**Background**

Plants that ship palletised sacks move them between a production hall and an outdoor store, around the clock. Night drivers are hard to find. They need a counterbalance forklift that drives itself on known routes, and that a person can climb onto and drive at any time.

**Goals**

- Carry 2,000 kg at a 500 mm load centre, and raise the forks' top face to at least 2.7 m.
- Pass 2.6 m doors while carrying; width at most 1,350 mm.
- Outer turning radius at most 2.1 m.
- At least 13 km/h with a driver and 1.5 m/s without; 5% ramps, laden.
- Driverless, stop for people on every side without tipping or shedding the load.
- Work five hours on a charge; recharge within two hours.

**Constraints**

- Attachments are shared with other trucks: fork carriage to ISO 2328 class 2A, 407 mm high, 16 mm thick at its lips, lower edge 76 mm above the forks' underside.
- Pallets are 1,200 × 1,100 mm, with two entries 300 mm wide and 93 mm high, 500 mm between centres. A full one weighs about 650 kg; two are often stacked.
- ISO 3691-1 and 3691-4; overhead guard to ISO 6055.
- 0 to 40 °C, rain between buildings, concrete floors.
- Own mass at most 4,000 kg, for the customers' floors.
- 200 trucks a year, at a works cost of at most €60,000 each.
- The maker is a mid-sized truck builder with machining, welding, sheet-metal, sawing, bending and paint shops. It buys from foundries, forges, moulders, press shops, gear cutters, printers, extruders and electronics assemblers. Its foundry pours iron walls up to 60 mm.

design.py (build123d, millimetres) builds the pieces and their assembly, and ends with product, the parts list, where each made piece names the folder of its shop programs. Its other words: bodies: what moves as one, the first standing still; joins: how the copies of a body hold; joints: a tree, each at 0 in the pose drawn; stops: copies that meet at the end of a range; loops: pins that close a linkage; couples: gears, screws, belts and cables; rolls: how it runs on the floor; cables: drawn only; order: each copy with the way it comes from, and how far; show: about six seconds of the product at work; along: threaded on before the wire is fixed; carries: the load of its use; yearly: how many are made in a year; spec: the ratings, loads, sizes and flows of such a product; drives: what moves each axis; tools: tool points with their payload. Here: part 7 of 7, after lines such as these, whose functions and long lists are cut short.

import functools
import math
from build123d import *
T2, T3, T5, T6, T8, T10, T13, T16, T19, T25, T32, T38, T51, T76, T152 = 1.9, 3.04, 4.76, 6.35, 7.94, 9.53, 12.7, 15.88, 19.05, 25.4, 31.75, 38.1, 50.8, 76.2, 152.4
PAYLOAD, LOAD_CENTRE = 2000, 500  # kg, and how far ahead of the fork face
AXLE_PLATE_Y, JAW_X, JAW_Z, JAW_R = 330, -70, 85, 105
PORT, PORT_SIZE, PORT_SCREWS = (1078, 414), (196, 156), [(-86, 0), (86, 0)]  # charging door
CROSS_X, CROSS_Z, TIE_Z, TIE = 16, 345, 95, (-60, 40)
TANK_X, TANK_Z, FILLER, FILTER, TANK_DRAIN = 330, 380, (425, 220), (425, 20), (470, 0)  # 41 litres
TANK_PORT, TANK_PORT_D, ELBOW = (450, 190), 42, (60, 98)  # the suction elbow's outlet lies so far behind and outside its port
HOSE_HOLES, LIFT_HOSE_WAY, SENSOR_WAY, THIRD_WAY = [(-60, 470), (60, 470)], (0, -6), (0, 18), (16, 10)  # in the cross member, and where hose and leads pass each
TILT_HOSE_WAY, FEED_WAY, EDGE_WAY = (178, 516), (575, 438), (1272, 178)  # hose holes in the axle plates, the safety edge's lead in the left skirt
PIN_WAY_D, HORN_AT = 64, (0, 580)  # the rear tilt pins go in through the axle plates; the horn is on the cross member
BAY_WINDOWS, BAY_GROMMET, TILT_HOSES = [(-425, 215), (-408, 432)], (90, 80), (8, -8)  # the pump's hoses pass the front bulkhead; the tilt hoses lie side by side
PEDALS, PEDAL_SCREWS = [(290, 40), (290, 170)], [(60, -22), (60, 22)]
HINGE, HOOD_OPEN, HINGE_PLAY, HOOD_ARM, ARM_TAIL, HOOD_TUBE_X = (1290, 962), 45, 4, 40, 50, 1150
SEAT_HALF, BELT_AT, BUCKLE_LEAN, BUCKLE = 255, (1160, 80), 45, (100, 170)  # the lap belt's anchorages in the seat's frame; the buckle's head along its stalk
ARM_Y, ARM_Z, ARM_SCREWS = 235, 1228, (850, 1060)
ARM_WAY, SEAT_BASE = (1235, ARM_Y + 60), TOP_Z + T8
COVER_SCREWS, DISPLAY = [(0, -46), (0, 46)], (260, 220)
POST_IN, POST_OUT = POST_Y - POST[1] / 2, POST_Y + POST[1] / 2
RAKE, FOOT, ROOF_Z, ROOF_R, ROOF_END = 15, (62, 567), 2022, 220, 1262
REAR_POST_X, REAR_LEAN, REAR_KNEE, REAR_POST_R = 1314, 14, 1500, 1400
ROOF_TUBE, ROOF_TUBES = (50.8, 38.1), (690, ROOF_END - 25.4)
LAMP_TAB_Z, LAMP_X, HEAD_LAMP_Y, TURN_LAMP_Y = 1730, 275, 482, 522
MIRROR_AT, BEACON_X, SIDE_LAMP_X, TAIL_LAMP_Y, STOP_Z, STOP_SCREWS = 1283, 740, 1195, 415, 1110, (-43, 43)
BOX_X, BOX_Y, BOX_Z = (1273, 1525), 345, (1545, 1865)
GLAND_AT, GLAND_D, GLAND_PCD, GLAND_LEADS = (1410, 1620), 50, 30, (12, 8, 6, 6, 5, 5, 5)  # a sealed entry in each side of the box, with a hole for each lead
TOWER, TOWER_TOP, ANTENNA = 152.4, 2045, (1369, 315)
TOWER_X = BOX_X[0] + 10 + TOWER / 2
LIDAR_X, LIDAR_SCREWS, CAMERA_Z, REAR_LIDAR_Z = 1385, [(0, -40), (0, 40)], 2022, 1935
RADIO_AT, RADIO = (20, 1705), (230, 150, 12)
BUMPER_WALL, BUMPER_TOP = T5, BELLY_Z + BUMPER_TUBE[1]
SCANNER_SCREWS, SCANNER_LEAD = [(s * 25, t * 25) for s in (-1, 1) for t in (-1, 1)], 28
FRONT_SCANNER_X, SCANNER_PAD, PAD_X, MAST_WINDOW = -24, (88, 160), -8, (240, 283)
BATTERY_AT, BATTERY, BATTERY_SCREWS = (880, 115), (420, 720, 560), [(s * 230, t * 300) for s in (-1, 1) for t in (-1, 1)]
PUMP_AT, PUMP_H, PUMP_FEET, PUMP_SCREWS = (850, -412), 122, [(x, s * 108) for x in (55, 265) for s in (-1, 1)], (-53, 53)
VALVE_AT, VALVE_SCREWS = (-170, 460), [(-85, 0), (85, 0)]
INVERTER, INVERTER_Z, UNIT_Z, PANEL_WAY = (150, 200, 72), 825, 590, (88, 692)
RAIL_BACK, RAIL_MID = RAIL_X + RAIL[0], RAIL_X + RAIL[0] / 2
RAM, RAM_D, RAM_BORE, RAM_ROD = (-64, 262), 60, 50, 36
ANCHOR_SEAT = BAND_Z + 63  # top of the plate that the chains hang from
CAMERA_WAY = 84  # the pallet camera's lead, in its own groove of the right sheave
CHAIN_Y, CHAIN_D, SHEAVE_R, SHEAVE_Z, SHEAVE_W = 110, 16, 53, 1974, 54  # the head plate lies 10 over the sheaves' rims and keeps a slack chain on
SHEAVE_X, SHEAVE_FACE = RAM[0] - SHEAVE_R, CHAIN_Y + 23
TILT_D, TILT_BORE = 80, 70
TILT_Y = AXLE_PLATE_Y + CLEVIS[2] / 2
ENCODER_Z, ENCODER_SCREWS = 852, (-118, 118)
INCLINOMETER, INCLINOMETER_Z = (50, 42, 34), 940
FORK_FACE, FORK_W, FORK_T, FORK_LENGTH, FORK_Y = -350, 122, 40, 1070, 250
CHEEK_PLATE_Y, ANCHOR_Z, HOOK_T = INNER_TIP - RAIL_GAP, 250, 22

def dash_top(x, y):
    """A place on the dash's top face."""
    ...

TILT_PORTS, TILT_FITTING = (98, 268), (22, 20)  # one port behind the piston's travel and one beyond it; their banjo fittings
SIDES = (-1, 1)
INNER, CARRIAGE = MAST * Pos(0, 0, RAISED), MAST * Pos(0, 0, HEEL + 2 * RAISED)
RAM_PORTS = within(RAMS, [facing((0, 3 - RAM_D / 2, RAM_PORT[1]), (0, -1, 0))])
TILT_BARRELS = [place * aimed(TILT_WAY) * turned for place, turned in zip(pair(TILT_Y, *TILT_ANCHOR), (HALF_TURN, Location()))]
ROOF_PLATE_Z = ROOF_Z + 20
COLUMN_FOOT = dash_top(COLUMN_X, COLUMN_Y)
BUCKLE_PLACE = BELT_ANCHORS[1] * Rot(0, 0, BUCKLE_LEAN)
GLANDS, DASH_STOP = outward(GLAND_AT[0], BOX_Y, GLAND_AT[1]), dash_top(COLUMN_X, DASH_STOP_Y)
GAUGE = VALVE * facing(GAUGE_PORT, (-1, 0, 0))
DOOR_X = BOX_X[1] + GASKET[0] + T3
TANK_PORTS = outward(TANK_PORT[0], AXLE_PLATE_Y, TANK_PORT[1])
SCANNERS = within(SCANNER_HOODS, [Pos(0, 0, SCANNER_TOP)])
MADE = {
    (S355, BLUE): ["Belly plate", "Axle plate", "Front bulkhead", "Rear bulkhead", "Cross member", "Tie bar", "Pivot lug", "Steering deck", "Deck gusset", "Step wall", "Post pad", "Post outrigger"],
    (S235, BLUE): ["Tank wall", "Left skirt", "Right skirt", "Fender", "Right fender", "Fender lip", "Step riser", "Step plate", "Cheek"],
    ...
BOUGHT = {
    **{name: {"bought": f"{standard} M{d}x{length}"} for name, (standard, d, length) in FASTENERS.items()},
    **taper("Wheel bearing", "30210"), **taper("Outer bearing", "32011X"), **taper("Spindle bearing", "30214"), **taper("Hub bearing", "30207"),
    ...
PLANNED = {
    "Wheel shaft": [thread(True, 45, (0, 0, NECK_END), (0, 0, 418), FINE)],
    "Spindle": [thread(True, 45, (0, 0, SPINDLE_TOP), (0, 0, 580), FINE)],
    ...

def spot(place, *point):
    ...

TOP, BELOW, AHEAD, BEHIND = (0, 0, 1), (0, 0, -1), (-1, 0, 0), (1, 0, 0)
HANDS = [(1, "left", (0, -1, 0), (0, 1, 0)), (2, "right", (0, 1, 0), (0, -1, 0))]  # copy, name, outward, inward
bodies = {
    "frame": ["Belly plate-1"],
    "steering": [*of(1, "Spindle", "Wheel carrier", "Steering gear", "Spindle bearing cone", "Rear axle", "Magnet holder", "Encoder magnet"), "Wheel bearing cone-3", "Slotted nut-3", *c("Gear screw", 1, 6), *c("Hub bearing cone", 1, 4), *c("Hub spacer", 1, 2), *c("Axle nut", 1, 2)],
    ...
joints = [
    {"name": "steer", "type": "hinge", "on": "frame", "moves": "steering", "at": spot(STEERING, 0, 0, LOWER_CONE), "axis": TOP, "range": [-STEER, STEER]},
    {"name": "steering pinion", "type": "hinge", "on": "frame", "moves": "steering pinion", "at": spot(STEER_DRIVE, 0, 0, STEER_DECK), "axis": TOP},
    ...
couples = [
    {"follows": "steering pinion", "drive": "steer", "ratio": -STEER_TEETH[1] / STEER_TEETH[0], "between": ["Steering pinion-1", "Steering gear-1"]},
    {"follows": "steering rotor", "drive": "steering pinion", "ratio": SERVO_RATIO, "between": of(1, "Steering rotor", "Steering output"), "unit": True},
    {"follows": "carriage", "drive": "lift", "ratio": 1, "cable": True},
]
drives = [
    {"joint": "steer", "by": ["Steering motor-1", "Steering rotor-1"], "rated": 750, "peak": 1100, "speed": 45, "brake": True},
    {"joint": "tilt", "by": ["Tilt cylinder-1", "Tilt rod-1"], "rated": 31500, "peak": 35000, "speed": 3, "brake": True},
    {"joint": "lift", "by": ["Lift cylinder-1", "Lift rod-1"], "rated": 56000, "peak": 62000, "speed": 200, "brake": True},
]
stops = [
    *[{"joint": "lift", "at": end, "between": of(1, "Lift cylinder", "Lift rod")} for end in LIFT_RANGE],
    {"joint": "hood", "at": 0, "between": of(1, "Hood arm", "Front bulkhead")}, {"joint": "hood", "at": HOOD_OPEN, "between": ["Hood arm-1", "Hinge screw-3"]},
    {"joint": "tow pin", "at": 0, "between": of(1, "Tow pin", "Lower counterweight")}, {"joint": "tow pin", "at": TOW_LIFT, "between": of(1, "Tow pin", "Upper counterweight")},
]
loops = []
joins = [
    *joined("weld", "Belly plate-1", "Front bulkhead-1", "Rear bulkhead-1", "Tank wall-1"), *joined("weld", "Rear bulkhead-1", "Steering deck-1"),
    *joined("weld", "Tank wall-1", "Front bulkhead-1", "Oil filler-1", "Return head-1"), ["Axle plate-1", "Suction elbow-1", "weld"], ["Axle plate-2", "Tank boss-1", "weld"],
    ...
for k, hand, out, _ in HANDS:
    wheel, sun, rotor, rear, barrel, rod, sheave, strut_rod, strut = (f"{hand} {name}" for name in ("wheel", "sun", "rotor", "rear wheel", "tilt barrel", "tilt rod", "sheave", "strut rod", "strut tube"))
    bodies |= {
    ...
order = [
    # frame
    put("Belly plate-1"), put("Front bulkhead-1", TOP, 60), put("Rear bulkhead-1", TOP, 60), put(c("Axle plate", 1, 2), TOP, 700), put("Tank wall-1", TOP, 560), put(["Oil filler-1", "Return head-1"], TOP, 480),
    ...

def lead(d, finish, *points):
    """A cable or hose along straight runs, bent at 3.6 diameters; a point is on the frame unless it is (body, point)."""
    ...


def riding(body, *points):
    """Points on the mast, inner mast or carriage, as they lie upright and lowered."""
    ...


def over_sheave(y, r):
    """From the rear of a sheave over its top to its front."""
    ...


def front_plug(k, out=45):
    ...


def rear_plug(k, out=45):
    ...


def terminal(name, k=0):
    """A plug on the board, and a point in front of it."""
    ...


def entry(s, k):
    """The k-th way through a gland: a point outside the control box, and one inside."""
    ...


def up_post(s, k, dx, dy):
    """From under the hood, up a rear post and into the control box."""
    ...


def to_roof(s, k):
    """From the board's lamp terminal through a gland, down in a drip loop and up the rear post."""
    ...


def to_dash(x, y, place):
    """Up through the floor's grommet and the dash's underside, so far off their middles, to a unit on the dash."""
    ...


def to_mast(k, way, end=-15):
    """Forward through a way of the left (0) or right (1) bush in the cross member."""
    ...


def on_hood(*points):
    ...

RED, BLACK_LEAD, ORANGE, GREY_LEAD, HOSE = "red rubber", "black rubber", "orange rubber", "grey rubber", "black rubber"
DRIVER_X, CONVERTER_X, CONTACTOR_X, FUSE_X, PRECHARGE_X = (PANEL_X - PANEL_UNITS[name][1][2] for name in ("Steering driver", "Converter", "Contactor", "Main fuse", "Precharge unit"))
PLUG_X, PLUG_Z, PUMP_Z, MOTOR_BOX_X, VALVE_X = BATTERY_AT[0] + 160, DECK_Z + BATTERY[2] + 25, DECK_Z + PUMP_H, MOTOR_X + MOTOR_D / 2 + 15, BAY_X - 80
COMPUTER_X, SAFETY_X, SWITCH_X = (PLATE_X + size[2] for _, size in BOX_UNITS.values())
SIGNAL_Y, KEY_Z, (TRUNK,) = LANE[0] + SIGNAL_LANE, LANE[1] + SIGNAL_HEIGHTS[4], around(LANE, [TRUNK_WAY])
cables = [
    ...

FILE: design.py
    lead(5, GREY_LEAD, *rear_plug(2, 55), (1200, -330, 428), (1250, -250, 428), (1250, 250, 428), (1250, 522, PORT[1] - 30), (PORT[0] + 68, 522, PORT[1] - 30)),
    lead(12, BLACK_LEAD, *rear_plug(12, 60), (1000, -490, 560), (800, *TRUNK), (520, *TRUNK), (505, 0, 535), *front_plug(12, 60)[::-1]),
    # armrest and seat: they cross to the hood along its hinge line, and only twist
    lead(6, GREY_LEAD, *rear_plug(11, 30), (1216, -300, 480), (1216, 408, 480), (HINGE[0], 408, HINGE[1]), *on_hood((HINGE[0], 335, HINGE[1]), (1226, ARM_WAY[1], 935), (1226, ARM_WAY[1], ARM_Z + 25), (1160, ARM_WAY[1], ARM_Z + 25))),
    lead(5, GREY_LEAD, *rear_plug(10, 20), (1226, -300, 468), (1226, 400, 468), (HINGE[0], 400, HINGE[1] - 7),
         *on_hood((HINGE[0], 340, HINGE[1] - 7), (1244, ARM_WAY[1], 935), (1244, ARM_WAY[1], 1030), (1244, 140, 1050), (1215, 140, 1050))),
    lead(4, GREY_LEAD, *on_hood(*[spot(BUCKLE_PLACE, x - BUCKLE[0], 0, 18) for x in (0, 40)], (1234, 223, 1085), (1234, 160, 1085), (1215, 160, 1085))),
    # driver's place, horn, valves and mast
    lead(8, GREY_LEAD, *front_plug(13, 30), (535, 100, 520), (578, 0, 530), (578, VALVE_AT[0] + 85, 530)),
    lead(5, GREY_LEAD, *front_plug(2, 30), (535, 90, 440), *[tuple(spot(GAUGE, 0, 0, z)) for z in (100, 60)]),
    *[lead(5, GREY_LEAD, *front_plug(first + k, 60), (x, 105 + s * 10, 600), (x, 105 + s * 10, z), (300, 105 + s * 10, z), (300, y - s * 32, z))
      for first, x, z in ((14, 232, 675), (3, 226, 684)) for k, (s, (_, y)) in enumerate(zip(SIDES, PEDALS))],
    lead(6, GREY_LEAD, *front_plug(16, 80), *to_dash(-5, -4, COLUMN_FOOT * Pos(0, -3))), lead(5, GREY_LEAD, *front_plug(5, 40), (500, 190, 500), *to_dash(8, 0, COLUMN_FOOT * Pos(0, 3))),
    lead(6, GREY_LEAD, *front_plug(17, 80), *to_dash(-5, 4, dash_top(*DISPLAY))),
    lead(5, GREY_LEAD, *front_plug(11, 70), *to_dash(2, 3, DASH_STOP * Pos(0, 3))),
    lead(6, RED, (980, BATTERY_AT[1] - 300, PLUG_Z), (980, SIGNAL_Y, PLUG_Z), (900, SIGNAL_Y, KEY_Z), (340, SIGNAL_Y, KEY_Z), *to_dash(2, -3, DASH_STOP * Pos(0, -3))),
    lead(6, BLACK_LEAD, *front_plug(9, 70), (300, 60, 500), *to_mast(0, THIRD_WAY, CROSS_X - 26), (CROSS_X - 26, HORN_AT[0], 505), (CROSS_X - 26, HORN_AT[0], HORN_AT[1] - 45)),
    *[lead(6, GREY_LEAD, *front_plug(6 + k, 90), *to_mast(k, SENSOR_WAY), *riding("mast", (-62, s * 150, 540), (-55, s * 212, 600), (-55, s * 212, z - 60), (loop, s * 240, z), (loop, s * 350, z), (x, s * 350, z)))
      for k, (s, loop, x, z) in enumerate(zip(SIDES, (-24, 40), (RAIL_MID + 88, RAIL_MID + 24), (ENCODER_Z - 40, INCLINOMETER_Z)))],
    lead(6, GREY_LEAD, *front_plug(10, 70), (300, 90, 500), (200, 0, 400), (FRONT_SCANNER_X + 78, 0, 400), *[tuple(spot(SCANNERS[2], x, 0, -SCANNER_LEAD)) for x in (-78, -40)]),
    # automation
    lead(12, BLACK_LEAD, (CONVERTER_X, 90, 600), (1160, 90, 600), (1160, 380, 700), *up_post(1, 0, -4, 0), *terminal("supply")[::-1]),
    lead(6, GREY_LEAD, (PRECHARGE_X, -25, UNIT_Z), (1195, -25, UNIT_Z), (1195, 372, 690), *up_post(1, 3, 6, -6), *terminal("contactor")[::-1]),
    lead(8, GREY_LEAD, *rear_plug(4, 40), (1206, -300, 450), (1206, 388, 450), (1206, 388, 760), *up_post(1, 1, 5, 6), *terminal("valves")[::-1]),
    lead(12, BLACK_LEAD, *rear_plug(14, 50), (1196, -380, 874), *up_post(-1, 0, -4, 0)[1:], (1475, -140, 1660), (1475, -25, 1740), (SAFETY_X, -25, 1740)),
    lead(8, GREY_LEAD, *rear_plug(13, 35), (1211, -386, 865), *up_post(-1, 1, 5, 6)[1:], (1425, -25, 1635), (SWITCH_X, -25, 1635)),
    *[lead(5, GREY_LEAD, (REAR_POST_X + 22, s * (POST_OUT + 14), STOP_Z + 34), (REAR_POST_X + 22, s * (POST_OUT + 14), 1180), (1352, s * 500, 1210), (1352, s * 450, 1270), (1352, s * 450, 1400),
           (1336, s * 450, GLAND_AT[1] - 70), *entry(s, 4), (1450, 15 + s * 25, 1690), (1450, 15 + s * 25, 1760), (SAFETY_X, 15 + s * 25, 1760)) for s in SIDES],
    lead(6, GREY_LEAD, *terminal("safety"), (1450, 200, 1680), (1450, 55, 1735), (SAFETY_X, 55, 1735)),
    lead(6, GREY_LEAD, *terminal("control"), (1440, 120, 1790), (1440, -120, 1780), (COMPUTER_X, -120, 1780)),
    *[lead(6, GREY_LEAD, (SWITCH_X, y, z), (1445, y, z), (1445, to_y, to_z), (x, to_y, to_z)) for y, z, x, to_y, to_z in ((-25, 1610, COMPUTER_X, -120, 1640), (-25, 1665, SAFETY_X, 0, 1728))],
    lead(6, BLACK_LEAD, *terminal("supply", 4), (1410, 110, 1640), (1410, 55, 1610), (SWITCH_X, 55, 1610)),
    lead(6, GREY_LEAD, (SWITCH_X, 20, 1640), (1460, 20, 1640), (1490, RADIO_AT[0], RADIO_AT[1] - 6), (DOOR_X, RADIO_AT[0], RADIO_AT[1] - 6)),
    *[lead(5, BLACK_LEAD, (ANTENNA[0], s * ANTENNA[1], BOX_Z[1] - 22), (ANTENNA[0], s * ANTENNA[1], 1810), (1480, s * 280, 1760), (1490, RADIO_AT[0] + s * 6, RADIO_AT[1] + 5), (DOOR_X, RADIO_AT[0] + s * 6, RADIO_AT[1] + 5)) for s in SIDES],
    *[lead(6, GREY_LEAD, (SWITCH_X, y + 20, 1668), (1432, y + 20, 1668), (1432, y + 20, 1838), (TOWER_X, y, 1850), (TOWER_X, y, z), (TOWER_X + 45, 0, z), (TOWER_X + TOWER / 2, 0, z)) for y, z in ((10, REAR_LIDAR_Z), (20, CAMERA_Z))],
    lead(6, GREY_LEAD, (SWITCH_X, 0, 1655), (1425, 0, 1655), (1425, -10, 1838), (TOWER_X - 10, -10, 1850), (TOWER_X - 10, -10, 1950), (LIDAR_X, 0, 2010), (LIDAR_X, 0, TOWER_TOP + T5)),
    lead(6, GREY_LEAD, *to_roof(-1, 3), (1265, -450, 1935), (1265, -535, 1955), (SIDE_LAMP_X, -535, 1955), (SIDE_LAMP_X, -535, ROOF_Z - 20)),
]
camera_lead = lead(6, GREY_LEAD, *front_plug(8, 100), *to_mast(1, THIRD_WAY), *riding("mast", (RAM[0], CAMERA_WAY, 560), (RAM[0], CAMERA_WAY, ANCHOR_SEAT + 60)))
camera_lead["through"] += over_sheave(CAMERA_WAY, SHEAVE_R) + lead(6, GREY_LEAD, *riding("carriage", (SHEAVE_X - SHEAVE_R, CAMERA_WAY, 450), (SHEAVE_X - SHEAVE_R, CAMERA_WAY, 420), (-190, 25, 375), (-190, 25, ANCHOR_Z + T25 + 66)))["through"]
cables.append(camera_lead)
for k, s in enumerate(SIDES):
    banjo = (TILT_D + TILT_FITTING[1]) / 2
    cables += [
        # scanners: into the wheel well, and clipped along its roof
        lead(6, BLACK_LEAD, *[tuple(spot(SCANNERS[k], back, 0, -SCANNER_LEAD)) for back in (-40, -78)], (1670, s * 340, 230), (1682, s * 150, 305), (1632, s * 150, 325), (1545, s * 183, 365), (1370, s * 172, 365), (1262, s * 172, 365),
             *[(1262, 100, 438), (1262, -250, 438)] * k, (1222, -330, 438), *rear_plug(3 * k, 35)[::-1]),
        # lamps
        lead(6, BLACK_LEAD, *to_roof(s, 2), (1177, s * 450, 1985), (600, s * 450, 1985), (440, s * 450, 1900), (400, s * 450, 1790), (350, s * 445, 1790), (LAMP_X + 48, s * 450, 1790)),
        lead(5, BLACK_LEAD, (LAMP_X + 48, s * 518, 1770), (350, s * 532, 1770), (350, s * 532, 1680), (LAMP_X + 21, s * 532, 1680)),
        lead(5, BLACK_LEAD, *to_roof(s, 5), (1203, s * 452, 1975), (800, s * 452, 1975), (BEACON_X, s * 470, 1965), (BEACON_X, s * 520, 1965), (BEACON_X, s * 520, ROOF_Z - 32)),
        lead(5, BLACK_LEAD, *to_roof(s, 6), (1277, s * TAIL_LAMP_Y, 1955), (1277, s * TAIL_LAMP_Y, ROOF_PLATE_Z - ROOF_TUBE[1] / 2 - 29)),
        # hoses: lift, then both ends of a tilt cylinder
        lead(17, HOSE, (VALVE_X, -150 + 30 * k, 470), (420, -150 + 30 * k, 470), *to_mast(k, LIFT_HOSE_WAY, -44), *[("mast", spot(RAM_PORTS[k], 0, 0, z)) for z in (95, 25)]),
        *[lead(10, HOSE, (VALVE_X, at, 490 - 50 * k), (495 - 20 * n, at, 490 - 50 * k), *[(495 - 20 * n, 260 - 25 * n, 500)] * k,
               *[(TILT_HOSE_WAY[0] + TILT_HOSES[n], s * across, TILT_HOSE_WAY[1]) for across in (260 - 25 * n, TILT_Y + banjo)], *[(f"{HANDS[k][1]} tilt barrel", spot(TILT_BARRELS[k], -s * down, banjo, along)) for down, along in end])
          for n, (at, end) in enumerate(zip((-230, -205), ([(TILT_FITTING[0] / 2, TILT_PORTS[0])], [(6, 135), (0, TILT_PORTS[1] - TILT_FITTING[0] / 2)])))],
    ]
cables += [
    lead(5, GREY_LEAD, (EDGE_WAY[0], -594, BUMPER_TOP - 8), (EDGE_WAY[0], -594, EDGE_WAY[1] + 3), (EDGE_WAY[0], -490, EDGE_WAY[1] + 3), (1205, -480, 320), *rear_plug(1, 45)[::-1]),
    # hoses: suction, pressure, return
    lead(35, HOSE, *[(TANK_PORT[0] + x, -AXLE_PLATE_Y - ELBOW[1], TANK_PORT[1]) for x in (ELBOW[0], ELBOW[0] + 40)], (PUMP_AT[0] - 170, -420, 238), (PUMP_AT[0] - 125, -420, 238)),
    lead(21, HOSE, (PUMP_AT[0] - 65, PUMP_AT[1], PUMP_Z + 48), (PUMP_AT[0] - 65, PUMP_AT[1], FEED_WAY[1]), *[(FEED_WAY[0], y, FEED_WAY[1]) for y in (PUMP_AT[1], VALVE_AT[0] - 100)]),
    lead(23, HOSE, (FEED_WAY[0], VALVE_AT[0] + 100, 432), (FEED_WAY[0], FILTER[1], 432), (FILTER[0] + 50, FILTER[1], 415)),
]

product = {
    "name": "Autonomous three-wheel counterbalance forklift, 2 t",
    "yearly": 200,
    "pieces": {**{name: {"folder": name.lower().replace(" ", "_"), "material": material, "finish": finish, **({"threads": PLANNED[name]} if name in PLANNED else {})} for (material, finish), names in MADE.items() for name in names}, **BOUGHT},
    "bodies": bodies, "joins": joins, "joints": joints, "stops": stops, "loops": loops, "couples": couples, "drives": drives, "order": order, "cables": cables,
    "rolls": {"along": AHEAD, "wheels": [[f"{hand} {wheel}", f"{tyre}-{k}"] for k, hand, *_ in HANDS for wheel, tyre in (("wheel", "Front tyre"), ("rear wheel", "Rear tyre"))]},
    "tools": [{"on": "Fork-1", "at": spot(CARRIAGE, FORK_FACE - LOAD_CENTRE, 0, FORK_T), "payload_kg": PAYLOAD}],
    "show": [{"move": {"roll": 900}, "seconds": 1.5}, {"move": {"lift": 1000}, "seconds": 2}, {"move": {"tilt": -4}, "seconds": 0.7}, {"move": {"tilt": 0}, "seconds": 0.5},
             {"move": {"lift": 0, "roll": 0}, "seconds": 1.8}, {"move": {"steer": 90, "hand wheel": 360}, "seconds": 1}, {"move": {"steer": 0, "hand wheel": 0}, "seconds": 0.7}],
    "carries": [{"on": ["Seat-1"], "newtons": 1200}],
    "spec": {
        "grams": 3280000, "volts": 80,
        "flows": [{"of": "oil", "bar": 0.3, "in": [*FILTER, TANK_Z - 178], "out": spot(TANK_PORTS[0], ELBOW[0] - 6, 0, ELBOW[1]), "bore": 25}],
        "loads": [{"on": f"Fork-{k}", "newtons": PAYLOAD * 9.81 / 2, "way": BELOW, "at": spot(CARRIAGE, FORK_FACE - LOAD_CENTRE, s * FORK_Y, FORK_T)} for k, s in enumerate(SIDES, 1)],
    },
}
